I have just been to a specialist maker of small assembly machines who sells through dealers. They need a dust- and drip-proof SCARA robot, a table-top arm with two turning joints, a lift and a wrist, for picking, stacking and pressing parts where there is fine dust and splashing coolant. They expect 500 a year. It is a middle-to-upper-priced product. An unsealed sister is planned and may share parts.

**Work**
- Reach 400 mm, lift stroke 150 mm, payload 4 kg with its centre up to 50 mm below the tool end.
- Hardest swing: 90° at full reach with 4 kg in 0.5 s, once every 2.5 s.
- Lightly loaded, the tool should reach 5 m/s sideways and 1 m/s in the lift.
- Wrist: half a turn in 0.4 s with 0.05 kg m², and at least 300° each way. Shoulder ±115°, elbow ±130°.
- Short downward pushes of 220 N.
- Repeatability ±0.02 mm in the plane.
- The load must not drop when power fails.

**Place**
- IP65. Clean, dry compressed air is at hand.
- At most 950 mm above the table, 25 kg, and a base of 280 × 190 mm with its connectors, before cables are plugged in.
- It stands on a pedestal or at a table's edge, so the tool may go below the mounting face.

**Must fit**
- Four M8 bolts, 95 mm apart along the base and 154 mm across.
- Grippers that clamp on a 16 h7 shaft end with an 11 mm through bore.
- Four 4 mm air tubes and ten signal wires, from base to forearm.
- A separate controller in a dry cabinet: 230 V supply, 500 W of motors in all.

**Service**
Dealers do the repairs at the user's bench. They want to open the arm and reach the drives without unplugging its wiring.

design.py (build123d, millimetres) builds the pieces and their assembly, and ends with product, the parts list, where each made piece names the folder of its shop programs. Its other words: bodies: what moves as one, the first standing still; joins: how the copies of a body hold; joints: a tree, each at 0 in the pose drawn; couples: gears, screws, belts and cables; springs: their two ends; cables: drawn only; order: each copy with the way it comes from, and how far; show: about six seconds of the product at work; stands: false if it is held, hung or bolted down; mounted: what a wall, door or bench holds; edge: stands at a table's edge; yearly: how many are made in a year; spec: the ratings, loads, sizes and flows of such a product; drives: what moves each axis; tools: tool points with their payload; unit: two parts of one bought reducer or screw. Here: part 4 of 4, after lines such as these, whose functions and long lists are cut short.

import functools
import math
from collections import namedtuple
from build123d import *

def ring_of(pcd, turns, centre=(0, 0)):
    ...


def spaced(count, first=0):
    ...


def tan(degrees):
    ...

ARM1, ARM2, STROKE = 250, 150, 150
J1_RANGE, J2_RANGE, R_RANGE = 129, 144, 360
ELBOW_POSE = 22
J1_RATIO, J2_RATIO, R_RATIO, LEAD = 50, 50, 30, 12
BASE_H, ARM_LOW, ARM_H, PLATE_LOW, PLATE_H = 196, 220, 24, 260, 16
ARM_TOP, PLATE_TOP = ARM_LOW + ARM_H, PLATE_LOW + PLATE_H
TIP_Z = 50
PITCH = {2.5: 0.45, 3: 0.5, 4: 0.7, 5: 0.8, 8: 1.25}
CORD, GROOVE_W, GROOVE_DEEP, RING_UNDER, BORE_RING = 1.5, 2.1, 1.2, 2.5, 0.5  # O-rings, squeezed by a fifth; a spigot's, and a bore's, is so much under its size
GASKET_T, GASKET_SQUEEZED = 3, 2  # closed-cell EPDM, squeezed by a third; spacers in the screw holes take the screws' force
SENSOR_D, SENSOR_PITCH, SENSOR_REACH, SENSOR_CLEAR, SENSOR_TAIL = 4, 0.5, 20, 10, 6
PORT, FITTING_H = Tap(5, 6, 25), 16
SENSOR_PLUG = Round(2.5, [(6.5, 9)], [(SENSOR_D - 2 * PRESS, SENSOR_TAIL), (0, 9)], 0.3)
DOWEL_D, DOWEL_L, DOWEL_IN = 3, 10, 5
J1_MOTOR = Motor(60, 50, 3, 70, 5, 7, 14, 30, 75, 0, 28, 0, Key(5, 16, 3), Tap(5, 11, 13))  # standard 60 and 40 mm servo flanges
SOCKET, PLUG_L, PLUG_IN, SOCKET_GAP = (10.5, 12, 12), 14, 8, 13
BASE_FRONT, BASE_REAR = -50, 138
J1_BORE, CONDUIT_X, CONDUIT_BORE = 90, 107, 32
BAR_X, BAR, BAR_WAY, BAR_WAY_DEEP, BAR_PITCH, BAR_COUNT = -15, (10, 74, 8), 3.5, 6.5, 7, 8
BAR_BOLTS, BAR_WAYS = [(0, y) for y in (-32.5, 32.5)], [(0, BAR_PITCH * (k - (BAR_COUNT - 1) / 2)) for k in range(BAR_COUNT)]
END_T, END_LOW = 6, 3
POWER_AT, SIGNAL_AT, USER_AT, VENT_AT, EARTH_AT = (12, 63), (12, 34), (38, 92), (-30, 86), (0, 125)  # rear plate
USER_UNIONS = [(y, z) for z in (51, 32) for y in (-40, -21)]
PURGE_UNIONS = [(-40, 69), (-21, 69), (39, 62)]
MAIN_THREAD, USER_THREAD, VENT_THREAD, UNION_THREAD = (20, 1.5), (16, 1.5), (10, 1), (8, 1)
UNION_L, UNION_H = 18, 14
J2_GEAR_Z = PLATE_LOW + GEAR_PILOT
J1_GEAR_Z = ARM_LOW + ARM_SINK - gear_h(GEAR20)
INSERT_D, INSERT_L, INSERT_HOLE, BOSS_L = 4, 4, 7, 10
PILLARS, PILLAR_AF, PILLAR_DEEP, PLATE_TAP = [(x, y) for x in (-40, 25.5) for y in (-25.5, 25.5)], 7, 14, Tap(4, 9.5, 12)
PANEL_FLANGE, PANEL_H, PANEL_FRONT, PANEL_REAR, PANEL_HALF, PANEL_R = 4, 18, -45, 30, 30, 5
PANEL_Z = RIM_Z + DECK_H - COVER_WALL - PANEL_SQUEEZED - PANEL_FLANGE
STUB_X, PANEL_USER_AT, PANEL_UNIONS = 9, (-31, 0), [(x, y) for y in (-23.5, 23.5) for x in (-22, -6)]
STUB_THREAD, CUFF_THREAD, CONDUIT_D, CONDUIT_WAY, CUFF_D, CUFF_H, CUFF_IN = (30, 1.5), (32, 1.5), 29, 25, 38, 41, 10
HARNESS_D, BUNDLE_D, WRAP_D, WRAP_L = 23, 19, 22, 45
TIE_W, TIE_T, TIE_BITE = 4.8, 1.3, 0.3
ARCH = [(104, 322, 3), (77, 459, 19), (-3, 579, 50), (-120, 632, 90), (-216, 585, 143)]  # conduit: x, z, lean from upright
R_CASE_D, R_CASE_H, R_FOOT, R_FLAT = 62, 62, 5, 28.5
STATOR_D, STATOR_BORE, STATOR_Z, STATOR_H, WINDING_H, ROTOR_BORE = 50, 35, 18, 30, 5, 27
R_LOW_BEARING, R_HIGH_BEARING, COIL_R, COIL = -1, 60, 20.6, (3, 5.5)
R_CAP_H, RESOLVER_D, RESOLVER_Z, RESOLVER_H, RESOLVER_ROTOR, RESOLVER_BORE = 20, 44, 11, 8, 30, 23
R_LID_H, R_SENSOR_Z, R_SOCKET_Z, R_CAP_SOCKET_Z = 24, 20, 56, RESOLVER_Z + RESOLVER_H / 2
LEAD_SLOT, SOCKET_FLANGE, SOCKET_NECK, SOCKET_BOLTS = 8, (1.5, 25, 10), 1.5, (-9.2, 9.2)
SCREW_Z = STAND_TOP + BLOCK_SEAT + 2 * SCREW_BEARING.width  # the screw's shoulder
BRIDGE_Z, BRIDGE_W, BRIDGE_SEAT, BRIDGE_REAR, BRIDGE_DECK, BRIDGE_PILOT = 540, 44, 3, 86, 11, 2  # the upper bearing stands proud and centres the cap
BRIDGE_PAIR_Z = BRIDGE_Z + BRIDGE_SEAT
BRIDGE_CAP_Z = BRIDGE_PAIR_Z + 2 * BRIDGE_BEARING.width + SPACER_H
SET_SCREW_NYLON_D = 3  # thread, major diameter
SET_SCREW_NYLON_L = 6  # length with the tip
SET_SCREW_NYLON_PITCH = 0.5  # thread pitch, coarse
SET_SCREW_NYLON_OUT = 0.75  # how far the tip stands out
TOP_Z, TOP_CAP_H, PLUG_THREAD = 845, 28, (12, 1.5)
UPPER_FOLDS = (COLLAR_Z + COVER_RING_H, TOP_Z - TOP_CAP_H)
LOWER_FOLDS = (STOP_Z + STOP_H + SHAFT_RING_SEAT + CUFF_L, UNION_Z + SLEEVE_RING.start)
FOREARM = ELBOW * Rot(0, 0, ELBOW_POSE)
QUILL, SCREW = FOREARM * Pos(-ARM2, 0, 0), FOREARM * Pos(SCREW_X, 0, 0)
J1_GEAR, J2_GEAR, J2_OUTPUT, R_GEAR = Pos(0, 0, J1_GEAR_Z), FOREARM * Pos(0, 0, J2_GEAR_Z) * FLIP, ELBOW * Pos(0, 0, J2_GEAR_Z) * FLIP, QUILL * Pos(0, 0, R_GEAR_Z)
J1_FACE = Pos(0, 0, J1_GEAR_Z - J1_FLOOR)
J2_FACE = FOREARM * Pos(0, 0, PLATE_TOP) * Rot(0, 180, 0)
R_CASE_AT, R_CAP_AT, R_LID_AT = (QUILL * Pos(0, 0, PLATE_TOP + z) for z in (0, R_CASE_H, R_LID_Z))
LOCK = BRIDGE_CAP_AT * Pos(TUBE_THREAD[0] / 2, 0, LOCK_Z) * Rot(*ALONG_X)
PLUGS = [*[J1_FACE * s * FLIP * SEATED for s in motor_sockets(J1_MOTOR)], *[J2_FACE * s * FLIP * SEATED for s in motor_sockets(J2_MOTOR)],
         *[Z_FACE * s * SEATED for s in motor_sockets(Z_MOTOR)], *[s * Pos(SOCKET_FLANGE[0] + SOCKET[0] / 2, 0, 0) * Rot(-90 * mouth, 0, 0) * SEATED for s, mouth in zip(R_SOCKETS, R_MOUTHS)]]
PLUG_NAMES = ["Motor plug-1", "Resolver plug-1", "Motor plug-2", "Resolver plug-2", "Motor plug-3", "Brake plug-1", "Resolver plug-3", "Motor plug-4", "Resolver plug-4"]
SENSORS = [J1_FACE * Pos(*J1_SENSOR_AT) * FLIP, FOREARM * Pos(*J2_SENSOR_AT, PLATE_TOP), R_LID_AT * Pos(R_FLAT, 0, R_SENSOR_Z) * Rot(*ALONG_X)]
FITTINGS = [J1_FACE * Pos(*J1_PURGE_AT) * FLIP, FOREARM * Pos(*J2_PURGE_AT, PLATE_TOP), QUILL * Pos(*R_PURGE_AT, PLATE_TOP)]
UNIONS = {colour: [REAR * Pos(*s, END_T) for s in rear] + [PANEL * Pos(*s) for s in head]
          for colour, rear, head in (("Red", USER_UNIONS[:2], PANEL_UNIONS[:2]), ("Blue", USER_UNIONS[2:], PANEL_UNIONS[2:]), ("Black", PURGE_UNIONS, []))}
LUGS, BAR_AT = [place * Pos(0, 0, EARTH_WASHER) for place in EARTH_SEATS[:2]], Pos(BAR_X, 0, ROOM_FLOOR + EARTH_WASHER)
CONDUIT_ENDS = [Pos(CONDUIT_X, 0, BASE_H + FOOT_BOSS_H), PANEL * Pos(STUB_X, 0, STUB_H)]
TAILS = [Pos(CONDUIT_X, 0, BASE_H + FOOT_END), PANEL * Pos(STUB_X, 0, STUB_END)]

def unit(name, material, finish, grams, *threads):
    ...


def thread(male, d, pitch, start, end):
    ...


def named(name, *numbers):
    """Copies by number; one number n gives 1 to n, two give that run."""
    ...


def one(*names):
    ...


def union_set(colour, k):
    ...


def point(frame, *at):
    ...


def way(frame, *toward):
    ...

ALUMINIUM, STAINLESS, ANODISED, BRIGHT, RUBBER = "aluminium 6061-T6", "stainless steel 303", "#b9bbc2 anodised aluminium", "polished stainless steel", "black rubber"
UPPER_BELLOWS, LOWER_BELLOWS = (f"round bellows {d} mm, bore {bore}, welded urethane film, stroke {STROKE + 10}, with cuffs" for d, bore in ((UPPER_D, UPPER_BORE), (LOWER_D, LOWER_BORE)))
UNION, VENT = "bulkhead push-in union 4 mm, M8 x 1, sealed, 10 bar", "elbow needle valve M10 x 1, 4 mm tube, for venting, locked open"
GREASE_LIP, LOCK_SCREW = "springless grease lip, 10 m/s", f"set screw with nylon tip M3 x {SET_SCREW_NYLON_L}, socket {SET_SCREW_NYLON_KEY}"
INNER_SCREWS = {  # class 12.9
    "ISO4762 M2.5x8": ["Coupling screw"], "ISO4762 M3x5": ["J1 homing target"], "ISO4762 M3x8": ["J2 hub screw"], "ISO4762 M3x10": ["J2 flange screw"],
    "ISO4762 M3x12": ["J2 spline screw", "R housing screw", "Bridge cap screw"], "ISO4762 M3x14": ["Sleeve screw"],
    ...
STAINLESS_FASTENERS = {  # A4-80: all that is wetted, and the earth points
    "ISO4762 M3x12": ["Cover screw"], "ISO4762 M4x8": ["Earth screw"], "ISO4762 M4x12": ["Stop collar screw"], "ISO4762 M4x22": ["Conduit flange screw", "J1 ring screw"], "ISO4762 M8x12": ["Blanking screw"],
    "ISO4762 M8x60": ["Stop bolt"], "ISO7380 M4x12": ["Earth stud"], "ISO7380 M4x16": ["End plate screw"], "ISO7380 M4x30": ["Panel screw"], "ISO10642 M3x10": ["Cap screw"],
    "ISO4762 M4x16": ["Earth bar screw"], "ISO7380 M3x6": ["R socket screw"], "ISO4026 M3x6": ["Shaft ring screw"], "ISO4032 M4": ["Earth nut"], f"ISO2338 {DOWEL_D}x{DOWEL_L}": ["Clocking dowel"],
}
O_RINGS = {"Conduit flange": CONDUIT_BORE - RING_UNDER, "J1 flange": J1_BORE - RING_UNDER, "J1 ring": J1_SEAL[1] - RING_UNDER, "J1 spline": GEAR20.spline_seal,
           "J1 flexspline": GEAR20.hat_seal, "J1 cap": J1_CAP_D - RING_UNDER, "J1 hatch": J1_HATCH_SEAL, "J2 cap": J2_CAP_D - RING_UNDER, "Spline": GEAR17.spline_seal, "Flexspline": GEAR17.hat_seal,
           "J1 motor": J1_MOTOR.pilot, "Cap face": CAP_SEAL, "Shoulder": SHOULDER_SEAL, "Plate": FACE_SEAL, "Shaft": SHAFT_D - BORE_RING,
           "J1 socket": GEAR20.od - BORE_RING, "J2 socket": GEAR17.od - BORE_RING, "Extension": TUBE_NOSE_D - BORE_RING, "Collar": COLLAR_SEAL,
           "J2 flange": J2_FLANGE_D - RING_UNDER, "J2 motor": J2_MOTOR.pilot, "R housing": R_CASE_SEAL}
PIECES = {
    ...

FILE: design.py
    "Extension lock screw": unit(LOCK_SCREW, "steel, 45H", "blackened steel", 0.19, thread(True, SET_SCREW_NYLON_D, SET_SCREW_NYLON_PITCH, SET_SCREW_NYLON_OUT, SET_SCREW_NYLON_L)),
    "Extension lock tip": unit(LOCK_SCREW, "PA66", "white plastic", 0.003),
    "Harness sleeve": unit(f"rubber sleeve {BUNDLE_D} x {WRAP_D} x {WRAP_L}, EPDM", "rubber EPDM", RUBBER, 5),
    "Harness tie": {**unit(f"nylon harness tie, {TIE_W} wide, 220 N, drawn tight round tail and sleeve", "PA66", "black plastic", 0.8), "flexible": True},
    "Upper bellows": unit(UPPER_BELLOWS, "TPU", "#e4e2d8 rubber", 35),
    "Upper bellows cuff": unit(UPPER_BELLOWS, "TPU", "#e4e2d8 rubber", 3),
    "Lower bellows": unit(LOWER_BELLOWS, "TPU", "#d9d4c0 rubber", 25),
    "Lower bellows small cuff": unit(LOWER_BELLOWS, "TPU", "#d9d4c0 rubber", 3),
    "Lower bellows large cuff": unit(LOWER_BELLOWS, "TPU", "#d9d4c0 rubber", 4),
    "Small band clamp": unit("worm drive hose clamp 30 to 45, 9 wide, stainless", "stainless steel", BRIGHT, 15),
    "Large band clamp": unit("worm drive hose clamp 40 to 60, 9 wide, stainless", "stainless steel", BRIGHT, 18),
    "Top plug": unit("sealing screw plug M12 x 1.5, hexagon socket, stainless", "stainless steel", BRIGHT, 12, thread(True, *PLUG_THREAD, -10, 0)),
    "Cover insert": {"bought": f"INSERT M3x{INSERT_L}"},
    "Stand dowel": {"bought": f"ISO2338 {DOWEL_D}x{DOWEL_L}"},
    "Panel pillar": unit(f"hexagon standoff M4 x {PANEL_Z - PLATE_TOP:.0f}, male and female", "steel", "nickel", 48, thread(True, 4, PITCH[4], -8, 0), thread(False, 4, PITCH[4], PANEL_Z - PLATE_TOP - PILLAR_DEEP, PANEL_Z - PLATE_TOP)),
    "Power connector": unit("circular panel connector M20, 15 poles and earth, 250 V 6 A, IP67, with cap", "PA6", "black plastic", 30, thread(True, *MAIN_THREAD, -10, 0)),
    "Signal connector": unit("circular panel connector M20, 37 poles, for the resolvers, their screens and the 24 V homing inputs, 1 A, IP67, with cap", "PA6", "black plastic", 30, thread(True, *MAIN_THREAD, -10, 0)),
    "User connector": unit("circular panel connector M16, 10 poles, 30 V 1.5 A, IP67, with cap", "PA6", "black plastic", 18, thread(True, *USER_THREAD, -UNION_L, 0)),
    **{f"{colour} union": unit(f"{UNION}, {colour.lower()}", "brass", "black nickel", 12, thread(True, *UNION_THREAD, -UNION_L, 0)) for colour in UNIONS},
    **{f"{colour} release ring": unit(f"{UNION}, {colour.lower()}", "acetal", f"{colour.lower()} plastic", 0.2) for colour in UNIONS},
    "Vent valve": unit(VENT, "brass", "nickel", 25, thread(True, *VENT_THREAD, -END_T, 0)),
    "Vent valve port": unit(VENT, "PBT", "black plastic", 4),
    "Purge fitting": unit("miniature push-in fitting M5, 4 mm tube, straight, 10 bar", "brass", "nickel", 4, thread(True, 5, PITCH[5], -4, 0)),
    "Conduit fitting": unit("swivelling conduit fitting M32 x 1.5 for corrugated conduit 29, with locking ring and sealing ring, IP66", "PA6", "black plastic", 30, thread(True, *CUFF_THREAD, -CUFF_IN, 0)),
    "Homing sensor": unit("inductive proximity sensor M4 x 0.5, switching at 0.8 mm, 24 V, two-wire, with lock nut and plug end", "stainless steel", "nickel", 4, thread(True, SENSOR_D, SENSOR_PITCH, -SENSOR_REACH, 0)),
    "Sensor plug": unit("keyed round cable plug for M4 sensors, 2 poles, 30 V", "PBT", "black plastic", 1),
    "Motor plug": unit("keyed cable plug, 3 poles and earth, 250 V 6 A", "PBT", "orange plastic", 2),
    "Brake plug": unit("keyed cable plug, 2 poles, 30 V 2 A", "PBT", "brown plastic", 2),
    "Resolver plug": unit("keyed cable plug, 6 poles and screen, 30 V 1 A", "PBT", "white plastic", 2),
    "R motor socket": unit("keyed flange socket, side entry, 3 poles and earth, the earth pole on its brass shell, 250 V 6 A", "brass", "nickel", 9),
    "R resolver socket": unit("keyed flange socket, side entry, 6 poles and screen, 30 V 1 A", "PBT", "black plastic", 3),
    "Earth lock washer": unit("toothed lock washer DIN6797 A 4.3", "spring steel", "zinc steel", 0.1),
    "Earth bar": unit(f"earth bar {BAR[0]} x {BAR[2]} x {BAR[1]}, tinned brass, {BAR_COUNT} ways with clamping screws, 0.5 to 4 mm2, 32 A", "brass", "tin", 48),
    "Earth lug": unit("crimp ring terminal M4, angled", "copper", "tin", 1),
    **{name: {"bought": size, "finish": finish} for kind, finish in ((INNER_SCREWS, "blackened steel"), (STAINLESS_FASTENERS, "stainless steel")) for size, names in kind.items() for name in names},
    **{f"{name} O-ring": {"bought": f"ORING {bore:g}x{CORD}"} for name, bore in O_RINGS.items()},
}

J1_GEAR_SET, J2_GEAR_SET, R_GEAR_SET = (one(f"{a} circular spline", f"{a} cross roller inner ring", f"{a} cross roller outer ring", f"{a} flexspline") for a in ("J1", "J2", "R"))
BODIES = {
    "base": ["Base body-1"],
    "J1 rotor": one("J1 motor rotor", "J1 hub key", "J1 wave generator", "J1 hub screw"),
    "first arm": [*one("First arm", "J1 cap", "J1 cap O-ring", "J1 hatch O-ring", "J2 cap", "J2 cap O-ring", "J1 flexspline O-ring", "Flexspline O-ring-1", "J1 homing target", "J2 homing target", "Stop bush", "Stop sleeve", "Stop bolt", "J1 socket O-ring", "J2 socket O-ring"),
                  *J1_GEAR_SET[2:], *J2_GEAR_SET[2:], *one("J1 bearing seal", "J2 bearing seal"), *named("J1 output screw", 12), *named("J2 output screw", 12), *named("Cap screw", 6), *named("Cap face O-ring", 2), *named("Clocking dowel", 2, 3), *named("Blanking screw", 2)],
    "forearm": [*one("Forearm plate", "J2 seal ring", "J2 lip seal", "J2 motor flange", "J2 motor stator", "J2 resolver", "Spline O-ring-1", "Flexspline O-ring-2", "Stop bush-2", "Stop sleeve-2", "Stop bolt-2", "Clocking dowel-4",
                     "R motor housing", "R motor stator", "R motor winding", "R motor cap", "R resolver stator", "Resolver lid", "Wrist housing", "Wrist lip seal", "Z motor stand", "Z motor stator", "Z brake", "Z resolver",
                     "Z bearing block", "Z bearing cap", "Z damper-1", "User panel", "Panel gasket", "Conduit stub", "Conduit fitting-2", "User connector-2", "Earth lug-2", "Earth lock washer-2", "Earth screw", "Cover", "Cover gasket",
                     "J2 flange O-ring", "J2 motor O-ring", "R motor seal", "R bearing seal", "R housing O-ring", "Harness sleeve-2", "Harness tie-2",
                     "Wave washer", "Shoulder O-ring", "R motor socket", "R resolver socket", "Cover ring", "Collar O-ring", "Cover ring nut", "Upper bellows", "Upper bellows cuff-1", "Small band clamp-1"),
                *J2_GEAR_SET[:2], *R_GEAR_SET[2:], *[c for colour in ("Red", "Blue") for k in (3, 4) for c in union_set(colour, k)], *PLUG_NAMES[2:],
                *named("Homing sensor", 2, 3), *named("Sensor plug", 2, 3), *named("Blanking screw", 3, 4), *named("Purge fitting", 2, 3), *named("Bonded seal", 2, 5),
                *[c for n in ("Plate O-ring", "Rotor bearing outer ring", "Stand dowel", "Screw bearing outer ring") for c in named(n, 2)],
                *[c for n in ("J2 ring screw", "J2 flange screw", "J2 motor screw", "R housing screw", "R lid screw", "R socket screw", "Wrist housing screw", "Stand screw", "Z motor screw", "Z block screw", "Z cap screw", "Panel pillar", "Panel screw", "Cover ring screw") for c in named(n, 4)],
                *[c for n in ("J2 spline screw", "R reducer screw", "Cover insert", "Cover spacer", "Cover screw") for c in named(n, 8)]],
    "J2 rotor": one("J2 motor rotor", "J2 hub key", "J2 wave generator", "J2 hub screw"),
    "Z screw": [*one("Z motor rotor", "Z coupling", "Ball screw", "Screw lock nut"), *named("Coupling screw", 2), *named("Screw bearing inner ring", 2)],
    "bridge": [*one("Bridge", "Ball nut", "Outer spacer", "Bridge cap", "Shaft top seal", "Shaft extension", "Extension O-ring", "Extension lock screw", "Extension lock tip", "Top cap", "Top plug", "Upper bellows cuff-2", "Small band clamp-2"),
               *named("Ball nut screw", 4), *named("Bridge cap screw", 4), *named("Bridge bearing outer ring", 2)],
    "quill": [*one("Spline shaft", "Abutment ring", "Inner spacer", "Shaft lock nut", "Shaft damper", "Stop collar", "Stop collar screw", "Shaft ring", "Shaft O-ring", "Shaft ring screw", "Lower bellows small cuff", "Small band clamp-3"), *named("Bridge bearing inner ring", 2)],
    "R sleeve": [*one("Output sleeve", "Grease seal", "Spline O-ring-2", "Breather ring", "Spline nut", "Spline nut key", "Sleeve ring", "Lower bellows", "Lower bellows large cuff", "Large band clamp"), *R_GEAR_SET[:2], *named("Sleeve screw", 8)],
    "R rotor": [*one("R rotor shaft", "R motor rotor", "R resolver rotor", "R wave generator", "R hub screw"), *named("Rotor bearing inner ring", 2)],
}
PLUG_SEATS = one("J1 motor stator", "J1 resolver", "J2 motor stator", "J2 resolver", "Z motor stator", "Z brake", "Z resolver", "R motor socket", "R resolver socket")
JOINS = [[*one(a, b), how] for how, pairs in {
    "press": [("J1 lip seal", "J1 seal ring"), ("J2 lip seal", "J2 seal ring"), ("Wrist lip seal", "Wrist housing"), ("Grease seal", "Output sleeve"), ("R motor seal", "R motor housing"), ("Shaft top seal", "Bridge cap"),
              *[(f"{axis} bearing seal", f"{axis} cross roller outer ring") for axis in ("J1", "J2", "R")],
              *[(c, "R rotor shaft") for c in named("Rotor bearing inner ring", 2)], *[(c, "Forearm plate") for c in named("Stand dowel", 2)],
              *[(c, "Cover") for c in named("Cover insert", 8)],  # knurled and set hot
              *zip(named("Clocking dowel", 4), ("Base body", "First arm", "First arm", "Forearm plate")), *zip(named("Stop sleeve", 2), named("Stop bush", 2)),
              *zip(PLUG_NAMES, PLUG_SEATS), *zip(named("Sensor plug", 3), named("Homing sensor", 3)),  # each plug latches in its socket
              ("Upper bellows cuff-1", "Cover ring"), ("Upper bellows cuff-2", "Top cap"), ("Lower bellows small cuff", "Shaft ring"), ("Lower bellows large cuff", "Sleeve ring")],
    "glue": [("R motor stator", "R motor housing"), ("R motor rotor", "R rotor shaft"), ("R resolver rotor", "R rotor shaft"), ("Z damper", "Z bearing cap"), ("Shaft damper", "Shaft ring"),
             ("Top cap", "Shaft extension")],  # this thread is sealed and locked for good
    "clamp": [("Z coupling", "Z motor rotor"), ("Z coupling", "Ball screw"), ("Stop collar", "Spline shaft"), ("Small band clamp-1", "Upper bellows cuff-1"), ("Small band clamp-2", "Upper bellows cuff-2"),
              ("Small band clamp-3", "Lower bellows small cuff"), ("Large band clamp", "Lower bellows large cuff"),
              *zip(named("Harness tie", 2), named("Harness sleeve", 2))],
    "tie": [*zip(named("Harness tie", 2), ("Conduit flange", "Conduit stub"))],
}.items() for a, b in pairs]

ABOVE, BELOW, BEHIND, AHEAD, ASTERN = [0, 0, 1], [0, 0, -1], [1, 0, 0], [-1, 0, 0], way(FOREARM, 1, 0, 0)


def put(copies, side=None, travel=70):
    return {"put": one(copies) if isinstance(copies, str) else copies, **({"from": side, "travel": travel} if side else {})}


def stretched(name):
    return {"put": one(name), "in_place": "opened"}  # an O-ring is stretched or folded into its groove


def tied(name):
    return {"put": one(name), "in_place": "tied"}


def group(name, side, travel, *steps):
    return [{"group": name, "steps": list(steps)}, put(f"@{name}", side, travel)]


def rings(name, k):
    return [f"{name} inner ring-{k}", f"{name} outer ring-{k}"]


R_MOTOR_STEPS = [
    put("R motor housing"), put("R motor seal", BELOW, 20), put(rings("Rotor bearing", 1), ABOVE),
    put(one("R motor stator", "R motor winding", "R motor socket"), ABOVE), put(named("R socket screw", 2), ASTERN, 20),
    *group("R rotor", ABOVE, 140, put("R rotor shaft"), put("R motor rotor", ABOVE), put(rings("Rotor bearing", 2), ABOVE)),
    put("Wave washer", ABOVE), put("R motor cap", ABOVE), put(one("R resolver stator", "R resolver rotor", "R resolver socket"), ABOVE), put(named("R socket screw", 3, 4), ASTERN, 20),
    put("Resolver lid", ABOVE), put(named("R lid screw", 4), ABOVE), put("Homing sensor-3", ASTERN, 30), put("Sensor plug-3", ASTERN, 10)]
Z_DRIVE_STEPS = [
    put("Z motor stand"), put(one("Z motor stator", "Z motor rotor", "Z brake", "Z resolver"), BELOW, 130), put(named("Z motor screw", 4), BELOW, 110),
    put("Z coupling", ABOVE), put("Coupling screw-1", ASTERN, 30),
    *group("ball screw", ABOVE, 70, put("Z bearing block"), put(rings("Screw bearing", 2), ABOVE), put(rings("Screw bearing", 1), ABOVE), put("Z bearing cap", ABOVE), put(named("Z cap screw", 4), ABOVE),
           put("Z damper", ABOVE), put(one("Ball screw", "Ball nut"), ABOVE), put("Screw lock nut", BELOW)),
    put(named("Z block screw", 4), ABOVE), put("Coupling screw-2", ASTERN, 30)]
HEAD_STEPS = [
    put("Forearm plate"), put(named("Plate O-ring", 2), BELOW, 20), put("Clocking dowel-4", BELOW, 20),
    *group("J2 reducer", BELOW, 50, put(J2_GEAR_SET + one("J2 bearing seal")), put("Spline O-ring-1", ABOVE, 10), put("Flexspline O-ring-1", BELOW, 10), put("J2 homing target", ABOVE, 20),
           *group("J2 ring", ABOVE, 30, put("J2 seal ring"), put("J2 lip seal", BELOW, 20))),
    put(named("J2 spline screw", 8), ABOVE, 30), put(named("J2 ring screw", 4), ABOVE, 30),
    *group("J2 motor", ABOVE, 40, put(one("J2 motor stator", "J2 motor rotor", "J2 resolver")), put("J2 motor O-ring", BELOW, 30), put("J2 motor flange", BELOW, 30), stretched("J2 flange O-ring"),
           put(named("J2 motor screw", 4), ABOVE, 120), put("J2 hub key", way(FOREARM, -1, 0, 0), 5), put("J2 wave generator", BELOW, 30), put("J2 hub screw", BELOW, 20)),
    put(named("J2 flange screw", 4), ABOVE, 130), put(one("Homing sensor-2", "Purge fitting-2"), ABOVE, 30), put("Sensor plug-2", ABOVE, 10),
    *group("R reducer", BELOW, 40, put(R_GEAR_SET + one("R bearing seal")), put("Flexspline O-ring-2", ABOVE, 10)), put(named("R reducer screw", 8), ABOVE, 30),
    put("R housing O-ring", ABOVE, 20), *group("R motor", ABOVE, 70, *R_MOTOR_STEPS), put(named("R housing screw", 4), ABOVE, 110),
    put("R wave generator", BELOW, 50), put("R hub screw", ASTERN, 30), put("Spline O-ring-2", BELOW, 20),
    *group("sleeve", BELOW, 30, put("Output sleeve"), put("Grease seal", ABOVE, 20)), put(named("Sleeve screw", 8), BELOW),
    *group("wrist housing", BELOW, 110, put("Wrist housing"), put("Wrist lip seal", BELOW, 20)), put(named("Wrist housing screw", 4), ABOVE, 150), put("Purge fitting-3", ABOVE, 15),
    put("Breather ring", BELOW), *group("ball spline", BELOW, 430, put("Spline shaft"), put("Spline nut", ABOVE, 420), put("Spline nut key", ASTERN, 10)), put("Sleeve ring", BELOW, 140),
    put(named("Stand dowel", 2), ABOVE, 20), *group("Z drive", ABOVE, 130, *Z_DRIVE_STEPS), put(named("Stand screw", 4), ABOVE, 120),
    put("Bridge", ABOVE, 100), put(named("Ball nut screw", 4), ABOVE, 60), put("Abutment ring", ABOVE), put(rings("Bridge bearing", 1), ABOVE), put(one("Inner spacer", "Outer spacer"), ABOVE),
    put(rings("Bridge bearing", 2), ABOVE), put("Shaft lock nut", ABOVE),
    *group("bridge cap", ABOVE, 60, put("Bridge cap"), put("Shaft top seal", BELOW, 20), stretched("Extension O-ring"), put(one("Extension lock screw", "Extension lock tip"), way(LOCK, 0, 0, 1), 20)),
    put(named("Bridge cap screw", 4), ABOVE),
    put("Earth lock washer-2", ABOVE, 20), put("Earth lug-2", ABOVE, 20), put("Earth screw-1", ABOVE, 20), *[put(name, way(place, 0, 0, 1), 12) for name, place in zip(PLUG_NAMES[2:], PLUGS[2:])],
    # The harness comes made up with its panel, stub and conduit. Its free tail goes through the cover's window and later through the conduit flange, and is tied there.
    # Its contacts clip into the connectors while the rear plate stands off on the leads' loops; the earth wires go into their bar through the front opening, which is shut last.
    # For service the extension is screwed out by hand; the cover then lifts, tips back and slides down the conduit, with every lead left in place.
    put(named("Panel pillar", 4), ABOVE, 20),
    *group("panel", ABOVE, 30, put("User panel"), *[put(union_set(colour, k), ABOVE, 30) for colour in ("Red", "Blue") for k in (3, 4)],
           put("User connector-2", ABOVE, 30), put("Shoulder O-ring-1", ABOVE, 30), put("Conduit stub", ABOVE, 40), put("Harness sleeve-2", ABOVE, 70), tied("Harness tie-2"), put("Conduit fitting-2", ABOVE, 30)),
    put(named("Bonded seal", 2, 5), ABOVE, 40), put(named("Panel screw", 4), ABOVE, 40), put("Panel gasket", ABOVE, 110),
    *group("cover gasket", ABOVE, 600, put("Cover gasket"), put(named("Cover spacer", 8), ABOVE, 10)),
    *group("cover", ABOVE, 600, put("Cover"), put(named("Cover insert", 8), BELOW, 10),
           *group("cover ring", ABOVE, 20, put("Cover ring"), put("Collar O-ring", BELOW, 20)), put("Cover ring nut", BELOW, 350), put(named("Cover ring screw", 4), ABOVE, 30)),
    put(named("Cover screw", 8), BELOW, 20),
    # The band clamps go on loose with their bellows, and are tightened once both cuffs are on their seats
    *group("upper bellows", ABOVE, 240, put(one("Upper bellows", *named("Upper bellows cuff", 2))), put("Small band clamp-1", BELOW, 20), put("Small band clamp-2", ABOVE, 20)),
    *group("extension", ABOVE, 260, put("Shaft extension"), put("Top cap", ABOVE, 30), put("Top plug", ABOVE, 20)),
    *group("lower bellows", BELOW, 140, put(one("Lower bellows", "Lower bellows small cuff", "Lower bellows large cuff")), put("Small band clamp-3", BELOW, 20), put("Large band clamp", ABOVE, 20)),
    *group("shaft ring", BELOW, 130, put("Shaft ring"), stretched("Shaft O-ring"), put("Shaft damper", ABOVE, 20)), put("Shaft ring screw", ASTERN, 20),
    put("Stop collar", BELOW, 70), put("Stop collar screw", ASTERN, 30),
    put("Stop bush-2", BELOW, 20), put("Stop sleeve-2", BELOW, 50), put("Stop bolt-2", BELOW, 70), put(named("Blanking screw", 3, 4), BELOW, 20)]
ORDER = [
    put("Base body"), put("Clocking dowel-1", ABOVE, 20), put(named("Earth lock washer", 3, 4), ABOVE, 180), put("Earth bar", ABOVE, 180), put(named("Earth bar screw", 2), ABOVE, 190),
    # J1's cam is wider than the flange's bore, and goes into its flexspline first; the motor's shaft then enters its hub, and the end screw goes in through the open hat.
    *group("J1 drive", ABOVE, 140, put(J1_GEAR_SET + one("J1 bearing seal")), put("J1 wave generator", BELOW, 30), put("J1 homing target", BELOW, 20), put("J1 spline O-ring", BELOW, 10), put("J1 motor flange", BELOW, 30),
           stretched("J1 flange O-ring"), stretched("J1 ring O-ring"), put(named("J1 spline screw", 12), BELOW, 30),
           *group("J1 motor", BELOW, 50, put(one("J1 motor stator", "J1 motor rotor", "J1 resolver")), put("J1 motor O-ring", ABOVE, 40), put("J1 hub key", BEHIND, 10)),
           put(named("J1 motor screw", 4), BELOW, 120), put("J1 hub screw", ABOVE, 30), put(one("Homing sensor-1", "Purge fitting-1"), BELOW, 25), put("Sensor plug-1", BELOW, 10)),
    *group("J1 ring", ABOVE, 40, put("J1 seal ring"), put("J1 lip seal", BELOW, 20)), put(named("J1 ring screw", 6), ABOVE, 40), put("J1 flexspline O-ring", ABOVE, 10),
    *group("first arm", ABOVE, 30, put("First arm"), put("Clocking dowel-2", BELOW, 20), put("Clocking dowel-3", ABOVE, 20), stretched("J1 socket O-ring"), stretched("J2 socket O-ring")),
    put(named("J1 output screw", 12), ABOVE, 40), put(one("Cap face O-ring-1", "J1 hatch O-ring"), ABOVE, 20),
    *group("J1 cap", ABOVE, 20, put("J1 cap"), stretched("J1 cap O-ring")), put(named("Cap screw", 3), ABOVE, 20),
    put("Stop bush-1", BELOW, 20), put("Stop sleeve-1", BELOW, 50), put("Stop bolt-1", BELOW, 70), put(named("Blanking screw", 2), BELOW, 20),
    *group("head", ABOVE, 220, *HEAD_STEPS), put(named("J2 output screw", 12), BELOW, 40), put("Cap face O-ring-2", BELOW, 20),
    *group("J2 cap", BELOW, 20, put("J2 cap"), stretched("J2 cap O-ring")), put(named("Cap screw", 4, 6), BELOW, 20),
    *group("conduit flange", ABOVE, 50, put("Conduit flange"), stretched("Conduit flange O-ring")), put(named("Conduit flange screw", 4), ABOVE, 30),
    put("Harness sleeve-1", ABOVE, 70), put("Conduit fitting-1", ABOVE, 30), tied("Harness tie-1"), put(PLUG_NAMES[:2], BELOW, 12),
    *group("rear gasket", BEHIND, 20, put("Plate gasket-2"), put(named("Plate spacer", 5, 8), BEHIND, 10)),
    *group("rear plate", BEHIND, 40, put("Rear plate"), put("Bonded seal-1", BEHIND, 20), put("Earth stud", BEHIND, 20), put("Earth lock washer-1", AHEAD, 20), put("Earth lug-1", AHEAD, 20), put("Earth nut", AHEAD, 20),
           *[put(union_set(colour, k + 1), BEHIND, 30) for colour, count in (("Red", 2), ("Blue", 2), ("Black", 3)) for k in range(count)],
           put(one("Power connector", "Signal connector", "User connector"), BEHIND, 30), put(one("Vent valve", "Vent valve port"), BEHIND, 30)),
    put(named("End plate screw", 5, 8), BEHIND, 20),
    *group("front gasket", AHEAD, 20, put("Plate gasket-1"), put(named("Plate spacer", 4), AHEAD, 10)), put("Front plate", AHEAD, 20), put(named("End plate screw", 4), AHEAD, 20),
]


def stop(body, frame, at, toward):
    return [body, point(frame, *at), way(frame, *toward)]


def in_conduit(out=0, side=0):
    """Points along the conduit, from the base's fitting to the forearm's; out is measured toward the outside of the arch."""
    head = CONDUIT_ENDS[1].position
    rows = [("base", CONDUIT_X, 0, CONDUIT_ENDS[0].position.Z + CUFF_H, 0), *[(b, x, head.Y * lean / 180, z, lean) for b, (x, z, lean) in zip(["base"] * 2 + ["first arm"] * 3, ARCH)],
            ("forearm", head.X, head.Y, head.Z + CUFF_H, 180)]
    return [stop(body, Pos(x, y, z) * Rot(0, -lean, 0), (out, side, 0), (0, 0, 1)) for body, x, y, z, lean in rows]


def laid(body, frame, d, *route):
    """Points along straight runs, with each corner bent to BEND diameters."""
    route = [Vector(p) for p in route]
    runs = [(b - a).normalized() for a, b in zip(route, route[1:])]
    rows = [(route[0], runs[0])]
    for corner, come, go in zip(route[1:], runs, runs[1:]):
        angle, inward = come.get_angle(go), (go - come * come.dot(go)).normalized()
        start, steps = corner - come * BEND * d * tan(angle / 2), math.ceil(angle / 50)
        for a in (math.radians(angle * k / steps) for k in range(steps + 1)):
            rows.append((start + (come * math.sin(a) + inward * (1 - math.cos(a))) * BEND * d, come * math.cos(a) + inward * math.sin(a)))
    return [stop(body, frame, at, toward) for at, toward in rows + [(route[-1], runs[-1])]]


def at_rear(spot, inside=UNION_L):
    """The inner end of a connector or union on the rear plate."""
    return (BASE_REAR + GASKET_SQUEEZED + END_T - inside, *spot)


def in_base(d, finish, *route):
    return {"d": d, "finish": finish, "through": laid("base", Location(), d, *route)}


def looped(start, knee, *rest):
    """A service loop: forward from the rear plate, and across to the knee."""
    return start, (knee[0], *start[1:]), knee, *rest


def to_shoulder(d, finish, start, knee, under, end):
    """Round its loop to a place under a plug, sensor or fitting of the shoulder, and up to it."""
    return in_base(d, finish, *looped(start, knee, (*end[:2], under), end))

def into_bar(number, z):
    """Down from height z into a way of the earth bar."""
    return [(BAR_X, BAR_WAYS[number][1], height) for height in (z, BAR_AT.position.Z + BAR[2] - BAR_WAY_DEEP)]


def to_bar(number, x, z):
    """Forward from x beside the shoulder's motor, at height z, and down to the earth bar; each way has its own lane."""
    y = BAR_WAYS[number][1]
    lane = math.copysign(J1_MOTOR.frame / 2 + 2, y) + y / 2
    return (x, lane, z), (BAR_X, lane, z), (BAR_X, lane, 76), *into_bar(number, 46)


def in_bundle(d, turn):
    """A line's place in the bundle, at the head's end and at the base's. The four thick leads lie inside a ring of the others."""
    return ring_of(BUNDLE_D - d - 2 * RING_LINE * (d > RING_LINE), [turn, 180 - turn - ELBOW_POSE])


def to_head(d, finish, turn, below, rise, drop, *route):
    """Along the route below, up from the height rise through both ties and the conduit, down to the height drop, and along the route."""
    (u, v), (out, side) = in_bundle(d, turn)
    lead = in_base(d, finish, *below, (CONDUIT_X + out, side, rise), (CONDUIT_X + out, side, BASE_H))
    lead["through"] += in_conduit(out, side) + laid("forearm", FOREARM, d, (STUB_X + u, v, PANEL_Z + PANEL_H), (STUB_X + u, v, drop), *route)
    return lead


def earth_core(turn, branch, *route):
    """A motor lead's fourth core, which leaves the jacket under the base's tie."""
    out, side = in_bundle(POWER[0], turn)[1]
    return in_base(*CORE, (CONDUIT_X + out, side, TAILS[0].position.Z), (CONDUIT_X + out, side, branch), *route)


def down_to(end, z):
    """Across to height z over an end that looks up, or under one that looks down, and into it."""
    return (*end[:2], z), end


def round_stand(side, corner, z, *rest):
    """Down from a corner behind the Z stand, and forward at height z between its leg and the cover."""
    return corner, (corner[0], CHANNEL * side, z), (rest[0][0], CHANNEL * side, z), *rest


def ends(places, z):
    """Where the lead leaves each: in the base's frame for those of the shoulder, else in the forearm's."""
    return [tuple(point(place if place.position.Z < BASE_H else FOREARM.inverse() * place, *z)) for place in places]


# Supply, all from the controller in its own cabinet (200 to 230 V, 1 kVA, behind its breaker, with a current limit in each driver); its two-channel stop circuit opens the drives' contactor, shorts the motors through braking resistors and drops the brake.
#   It slows each axis toward its soft limits, so that the stop posts take only an overrun at homing or teaching speed; it also cuts speed and acceleration by payload and by how far Z is down, to keep the spline nut's moment under 40 N m. It keeps the wrist out of a box round the base's rear and its plugs.
#   The posts, in any of their holes, are no safety limit: the robot's guard encloses its whole reach.
#   Servo outputs, 200 V three-phase, through the power connector (6 A a pin) in 4 x 0.5 mm2: J1 200 W, 1.6 A (4.8 peak); J2 150 W, 1.2 A (3.6); Z 50 W, 0.6 A (1.8); R 100 W, 0.9 A (2.7).
#   Brake output, 24 V 0.3 A, through the power connector in 2 x 0.3 mm2 to the Z brake, which holds when it is dead.
#   Resolver exciters and inputs, 7 V 10 kHz 50 mA, through the signal connector in 3 screened pairs to each of the four resolvers; each cable's screen has a pole of its own at both ends, and is earthed in the controller.
#   Homing inputs, 24 V 10 mA, through the signal connector in 2 x 0.14 mm2 to the sensors of J1, J2 and R, each set 0.5 off its mark; Z homes against its upper damper.
#   Protective earth, 1.5 mm2, from the power connector to the earth bar on the base's floor. From the bar, one conductor to a way: 1.5 mm2 to the rear plate's stud and to the forearm's lug, and each motor's fourth core to its frame,
#   R's through the socket's shell. The front plate's screws lie on bare seats. Every line has a loop that lets the rear plate stand 80 off; the plate's two earth wires allow twice that, more than any 200 V lead.
#   User lines from the rear plate to the user panel: 10 x 0.2 mm2 (30 V 1.5 A) and four 4 mm tubes. Three more tubes bring purge air, 0.5 bar, to the rooms behind the lip seals of J1, J2 and R.
POWER, FEEDBACK, BRAKE, SENSE, EARTH, PURGE = (4.5, "orange rubber"), (4, "violet rubber"), (3, "brown rubber"), (2.5, "grey rubber"), (2.5, "green rubber"), (4, "white plastic")
CORE, USER_LEAD, RED, BLUE = (1.3, EARTH[1]), (5, "black rubber"), (4, "red plastic"), (4, "blue plastic")
BEND, RING_LINE, CHANNEL = 3.6, 4, 33.3
J2_TURN, Z_TURN, R_TURN = 320, 230, 50  # the motors' leads in the bundle
POWER_PINS, SIGNAL_PINS = ([at_rear(pin, 10) for pin in ring_of(12, spaced(count, 90), spot)] for spot, count in ((POWER_AT, 6), (SIGNAL_AT, 7)))
PLUG_ENDS, SENSOR_ENDS, FITTING_ENDS, LUG_ENDS = ends(PLUGS, (0, 0, PLUG_L)), ends(SENSORS, (0, 0, SENSOR_PLUG.outer[0][1])), ends(FITTINGS, (0, 0, FITTING_H)), ends(LUGS, (7, 0, 10))
PANEL_ENDS = [(*spot, PANEL_Z + PANEL_H - UNION_L) for spot in (*PANEL_UNIONS, PANEL_USER_AT)]
CABLES = [
    {"d": CONDUIT_D, "finish": "black plastic", "through": in_conduit()},
    to_shoulder(*POWER, POWER_PINS[4], (-5, -23, 66), 66, PLUG_ENDS[0]),
    to_shoulder(*FEEDBACK, SIGNAL_PINS[4], (-4, -31, 56), 43, PLUG_ENDS[1]),
    to_shoulder(*SENSE, SIGNAL_PINS[5], (47, 34, 52), 124, SENSOR_ENDS[0]),
    to_shoulder(*PURGE, at_rear(PURGE_UNIONS[0]), (28, -39, 107), 140, FITTING_ENDS[0]),
    in_base(*EARTH, *looped(POWER_PINS[0], *to_bar(5, 47, 160))),
    in_base(*EARTH, *looped(LUG_ENDS[0], *to_bar(1, 117, 160))),
    to_head(*EARTH, 145, to_bar(6, 120, 130)[::-1], 128, 397, *down_to(LUG_ENDS[1], 406)),
    in_base(*CORE, PLUG_ENDS[0], (*PLUG_ENDS[0][:2], 68), *into_bar(3, 68)),
    earth_core(J2_TURN, 146, *to_bar(0, 79, 98)),
    earth_core(Z_TURN, 137, *to_bar(2, 11, 142)),
    earth_core(R_TURN, 140, *to_bar(7, 36, 102)),
    to_head(*POWER, J2_TURN, looped(POWER_PINS[3], (68, -9, 106)), 147, 396, *down_to(PLUG_ENDS[2], 383)),
    to_head(*FEEDBACK, 354, looped(SIGNAL_PINS[3], (48, 2, 101)), 141, 400, *down_to(PLUG_ENDS[3], 387)),
    to_head(*POWER, Z_TURN, looped(POWER_PINS[5], (81, 9, 94)), 142, 387, *down_to(PLUG_ENDS[4], 408)),
    to_head(*BRAKE, 296, looped(POWER_PINS[2], (73, -29, 136)), 143, 384, *down_to(PLUG_ENDS[5], 390)),
    to_head(*FEEDBACK, 322, looped(SIGNAL_PINS[2], (57, 9, 120)), 147, 383, *down_to(PLUG_ENDS[6], 382)),
    to_head(*POWER, R_TURN, looped(POWER_PINS[1], (72, 12, 128)), 128, 388, *round_stand(1, (-52, 13, 402), PLUG_ENDS[7][2], PLUG_ENDS[7])),
    to_head(*FEEDBACK, 237, looped(SIGNAL_PINS[0], (101, -30, 34)), 139, 391, *round_stand(-1, (-48, -19, 403), PLUG_ENDS[8][2], PLUG_ENDS[8])),
    to_head(*SENSE, 163, looped(SIGNAL_PINS[1], (120, 38, 30)), 134, 401, *down_to(SENSOR_ENDS[1], 384)),
    to_head(*SENSE, 181, looped(SIGNAL_PINS[6], (99, -39, 75)), 134, 402, *round_stand(1, (-55, 22, 404), 382, (-103.4, *SENSOR_ENDS[2][1:]), SENSOR_ENDS[2])),
    to_head(*PURGE, 90, looped(at_rear(PURGE_UNIONS[1]), (102, 42, 115)), 143, 394, *down_to(FITTING_ENDS[1], 378)),
    to_head(*PURGE, 205, looped(at_rear(PURGE_UNIONS[2]), (113, -43, 109)), 144, 391, *round_stand(-1, (-48, -5, 410), 307, *down_to(FITTING_ENDS[2], 307))),
    to_head(*RED, 269, looped(at_rear(USER_UNIONS[0]), (61, -4, 55)), 125, 380, *down_to(PANEL_ENDS[0], 408)),
    to_head(*RED, 58, looped(at_rear(USER_UNIONS[1]), (62, 17, 97)), 129, 388, *down_to(PANEL_ENDS[1], 394)),
    to_head(*BLUE, 121, looped(at_rear(USER_UNIONS[2]), (86, 6, 95)), 134, 397, *down_to(PANEL_ENDS[2], 391)),
    to_head(*BLUE, 26, looped(at_rear(USER_UNIONS[3]), (85, 33, 113)), 143, 384, *down_to(PANEL_ENDS[3], 384)),
    to_head(*USER_LEAD, 140, looped(at_rear(USER_AT), (106, -21, 44)), 138, 394, *down_to(PANEL_ENDS[4], 392)),
    *[{"d": CORE[0], "finish": POWER[1], "through": laid("forearm", R_CASE_AT, CORE[0], (*spot, STATOR_Z + STATOR_H + WINDING_H), (STATOR_D / 2 - 3, 0, R_SOCKET_Z + z), (R_FLAT - SOCKET_NECK, 0, R_SOCKET_Z + z))}
      for spot, z in zip(ring_of(2 * COIL_R, (45, 60, 75)), (-1.5, 0, 1.5))],  # the R motor's own leads, which lie slack over its end turns
    *[{"d": CORE[0], "finish": FEEDBACK[1], "through": laid("forearm", R_CAP_AT, CORE[0], (RESOLVER_D / 2, y, R_CAP_SOCKET_Z), (R_FLAT - SOCKET_NECK, y, R_CAP_SOCKET_Z))} for y in (-1.5, 0, 1.5)],  # and its resolver's
]

product = {
    "name": "Dust- and drip-proof SCARA robot, 400 mm reach",
    "yearly": 500,
    "pieces": PIECES,
    "bodies": BODIES,
    "joins": JOINS,
    "joints": [
        {"name": "J1", "type": "hinge", "on": "base", "moves": "first arm", "at": [0, 0, J1_GEAR_Z + 17], "axis": ABOVE, "range": [-J1_RANGE, J1_RANGE]},
        {"name": "J2", "type": "hinge", "on": "first arm", "moves": "forearm", "at": [-ARM1, 0, J2_GEAR_Z - 15], "axis": ABOVE, "range": [-J2_RANGE - ELBOW_POSE, J2_RANGE - ELBOW_POSE]},
        {"name": "Z", "type": "slide", "on": "forearm", "moves": "bridge", "at": point(QUILL, 0, 0, BRIDGE_Z), "axis": ABOVE, "range": [-STROKE, 0]},
        {"name": "R", "type": "hinge", "on": "bridge", "moves": "quill", "at": point(QUILL, 0, 0, (BRIDGE_PAIR_Z + BRIDGE_CAP_Z) / 2), "axis": ABOVE, "range": [-R_RANGE, R_RANGE]},
        {"name": "J1 rotor", "type": "hinge", "on": "base", "moves": "J1 rotor", "at": point(J1_FACE, 0, 0, 0), "axis": ABOVE},
        {"name": "J2 rotor", "type": "hinge", "on": "forearm", "moves": "J2 rotor", "at": point(J2_FACE, 0, 0, 0), "axis": ABOVE},
        {"name": "Z screw", "type": "hinge", "on": "forearm", "moves": "Z screw", "at": point(SCREW, 0, 0, SCREW_Z), "axis": ABOVE},
        {"name": "R sleeve", "type": "hinge", "on": "forearm", "moves": "R sleeve", "at": point(R_GEAR, 0, 0, 15), "axis": ABOVE},
        {"name": "R rotor", "type": "hinge", "on": "forearm", "moves": "R rotor", "at": point(R_CASE_AT, 0, 0, 0), "axis": ABOVE},
    ],
    "couples": [
        {"follows": "J1 rotor", "drive": "J1", "ratio": -J1_RATIO, "between": one("J1 wave generator", "J1 flexspline"), "unit": True},
        {"follows": "J2 rotor", "drive": "J2", "ratio": J2_RATIO, "between": one("J2 wave generator", "J2 circular spline"), "unit": True},
        {"follows": "Z screw", "drive": "Z", "ratio": -360 / LEAD, "between": one("Ball screw", "Ball nut"), "unit": True},
        {"follows": "R sleeve", "drive": "R", "ratio": 1, "between": one("Spline nut", "Spline shaft"), "unit": True},  # no gear: the nut's balls turn the shaft and let it slide
        {"follows": "R rotor", "drive": "R sleeve", "ratio": R_RATIO + 1, "between": one("R wave generator", "R circular spline"), "unit": True},
    ],
    # Each motor gives three times its rated torque at peak. The reducers, with their seals, pass three quarters, R's seven tenths, and the screw nine tenths; the reducers' own limits cap J2 and R.
    "drives": [
        {"joint": "J1", "by": one("J1 motor stator", "J1 motor rotor"), "rated": 24, "peak": 72, "speed": 610},
        {"joint": "J2", "by": one("J2 motor stator", "J2 motor rotor"), "rated": 18, "peak": 44, "speed": 700},
        {"joint": "Z", "by": one("Z motor stator", "Z motor rotor"), "rated": 75, "peak": 220, "speed": 1100, "brake": True},
        {"joint": "R", "by": one("R motor stator", "R motor rotor"), "rated": 7, "peak": 16, "speed": 1020},
    ],
    "tools": [{"on": "Spline shaft-1", "at": point(QUILL, 0, 0, TIP_Z), "payload_kg": 4}],
    "springs": [  # bellows, which fold with next to no force
        {"copy": "Upper bellows-1", "from": ["forearm", point(QUILL, 0, 0, UPPER_FOLDS[0])], "to": ["bridge", point(QUILL, 0, 0, UPPER_FOLDS[1])]},
        {"copy": "Lower bellows-1", "from": ["R sleeve", point(QUILL, 0, 0, LOWER_FOLDS[1])], "to": ["quill", point(QUILL, 0, 0, LOWER_FOLDS[0])]},
    ],
    "cables": CABLES,
    "order": ORDER,
    "show": [
        {"move": {"J1": 45, "J2": 50}, "seconds": 1},
        {"move": {"Z": -STROKE}, "seconds": 0.6},
        {"move": {"Z": 0}, "seconds": 0.6},
        {"move": {"J1": -60, "J2": -80, "R": 270}, "seconds": 1.5},
        {"move": {"Z": -STROKE, "R": 360}, "seconds": 0.7},
        {"move": {"Z": 0}, "seconds": 0.6},
        {"move": {"J1": 0, "J2": 0, "R": 0}, "seconds": 1},
    ],
    "stands": False,
    "mounted": ["Base body-1"],
    "edge": [-1, 0, 10 - BASE_FRONT],
    "spec": {"grams": 22500, "volts": 230, "watts": 500, "ip": 65,
             "loads": [{"on": "Spline shaft-1", "newtons": force, "way": side, "at": point(QUILL, 0, 0, TIP_Z)} for force, side in ((40, BELOW), (220, ABOVE))],  # the payload, and the hardest push
             "flows": [{"of": "air", "bar": 0.5, "in": point(fitting, 0, 0, FITTING_H - 2), "out": point(room, 0, 0, 0)}  # to the rooms behind the lips
                       for fitting, room in zip(FITTINGS, [*[f * Pos(0, 0, -21.5) for f in FITTINGS[:2]], R_GEAR * Pos(25, 0, -30)])]},
}
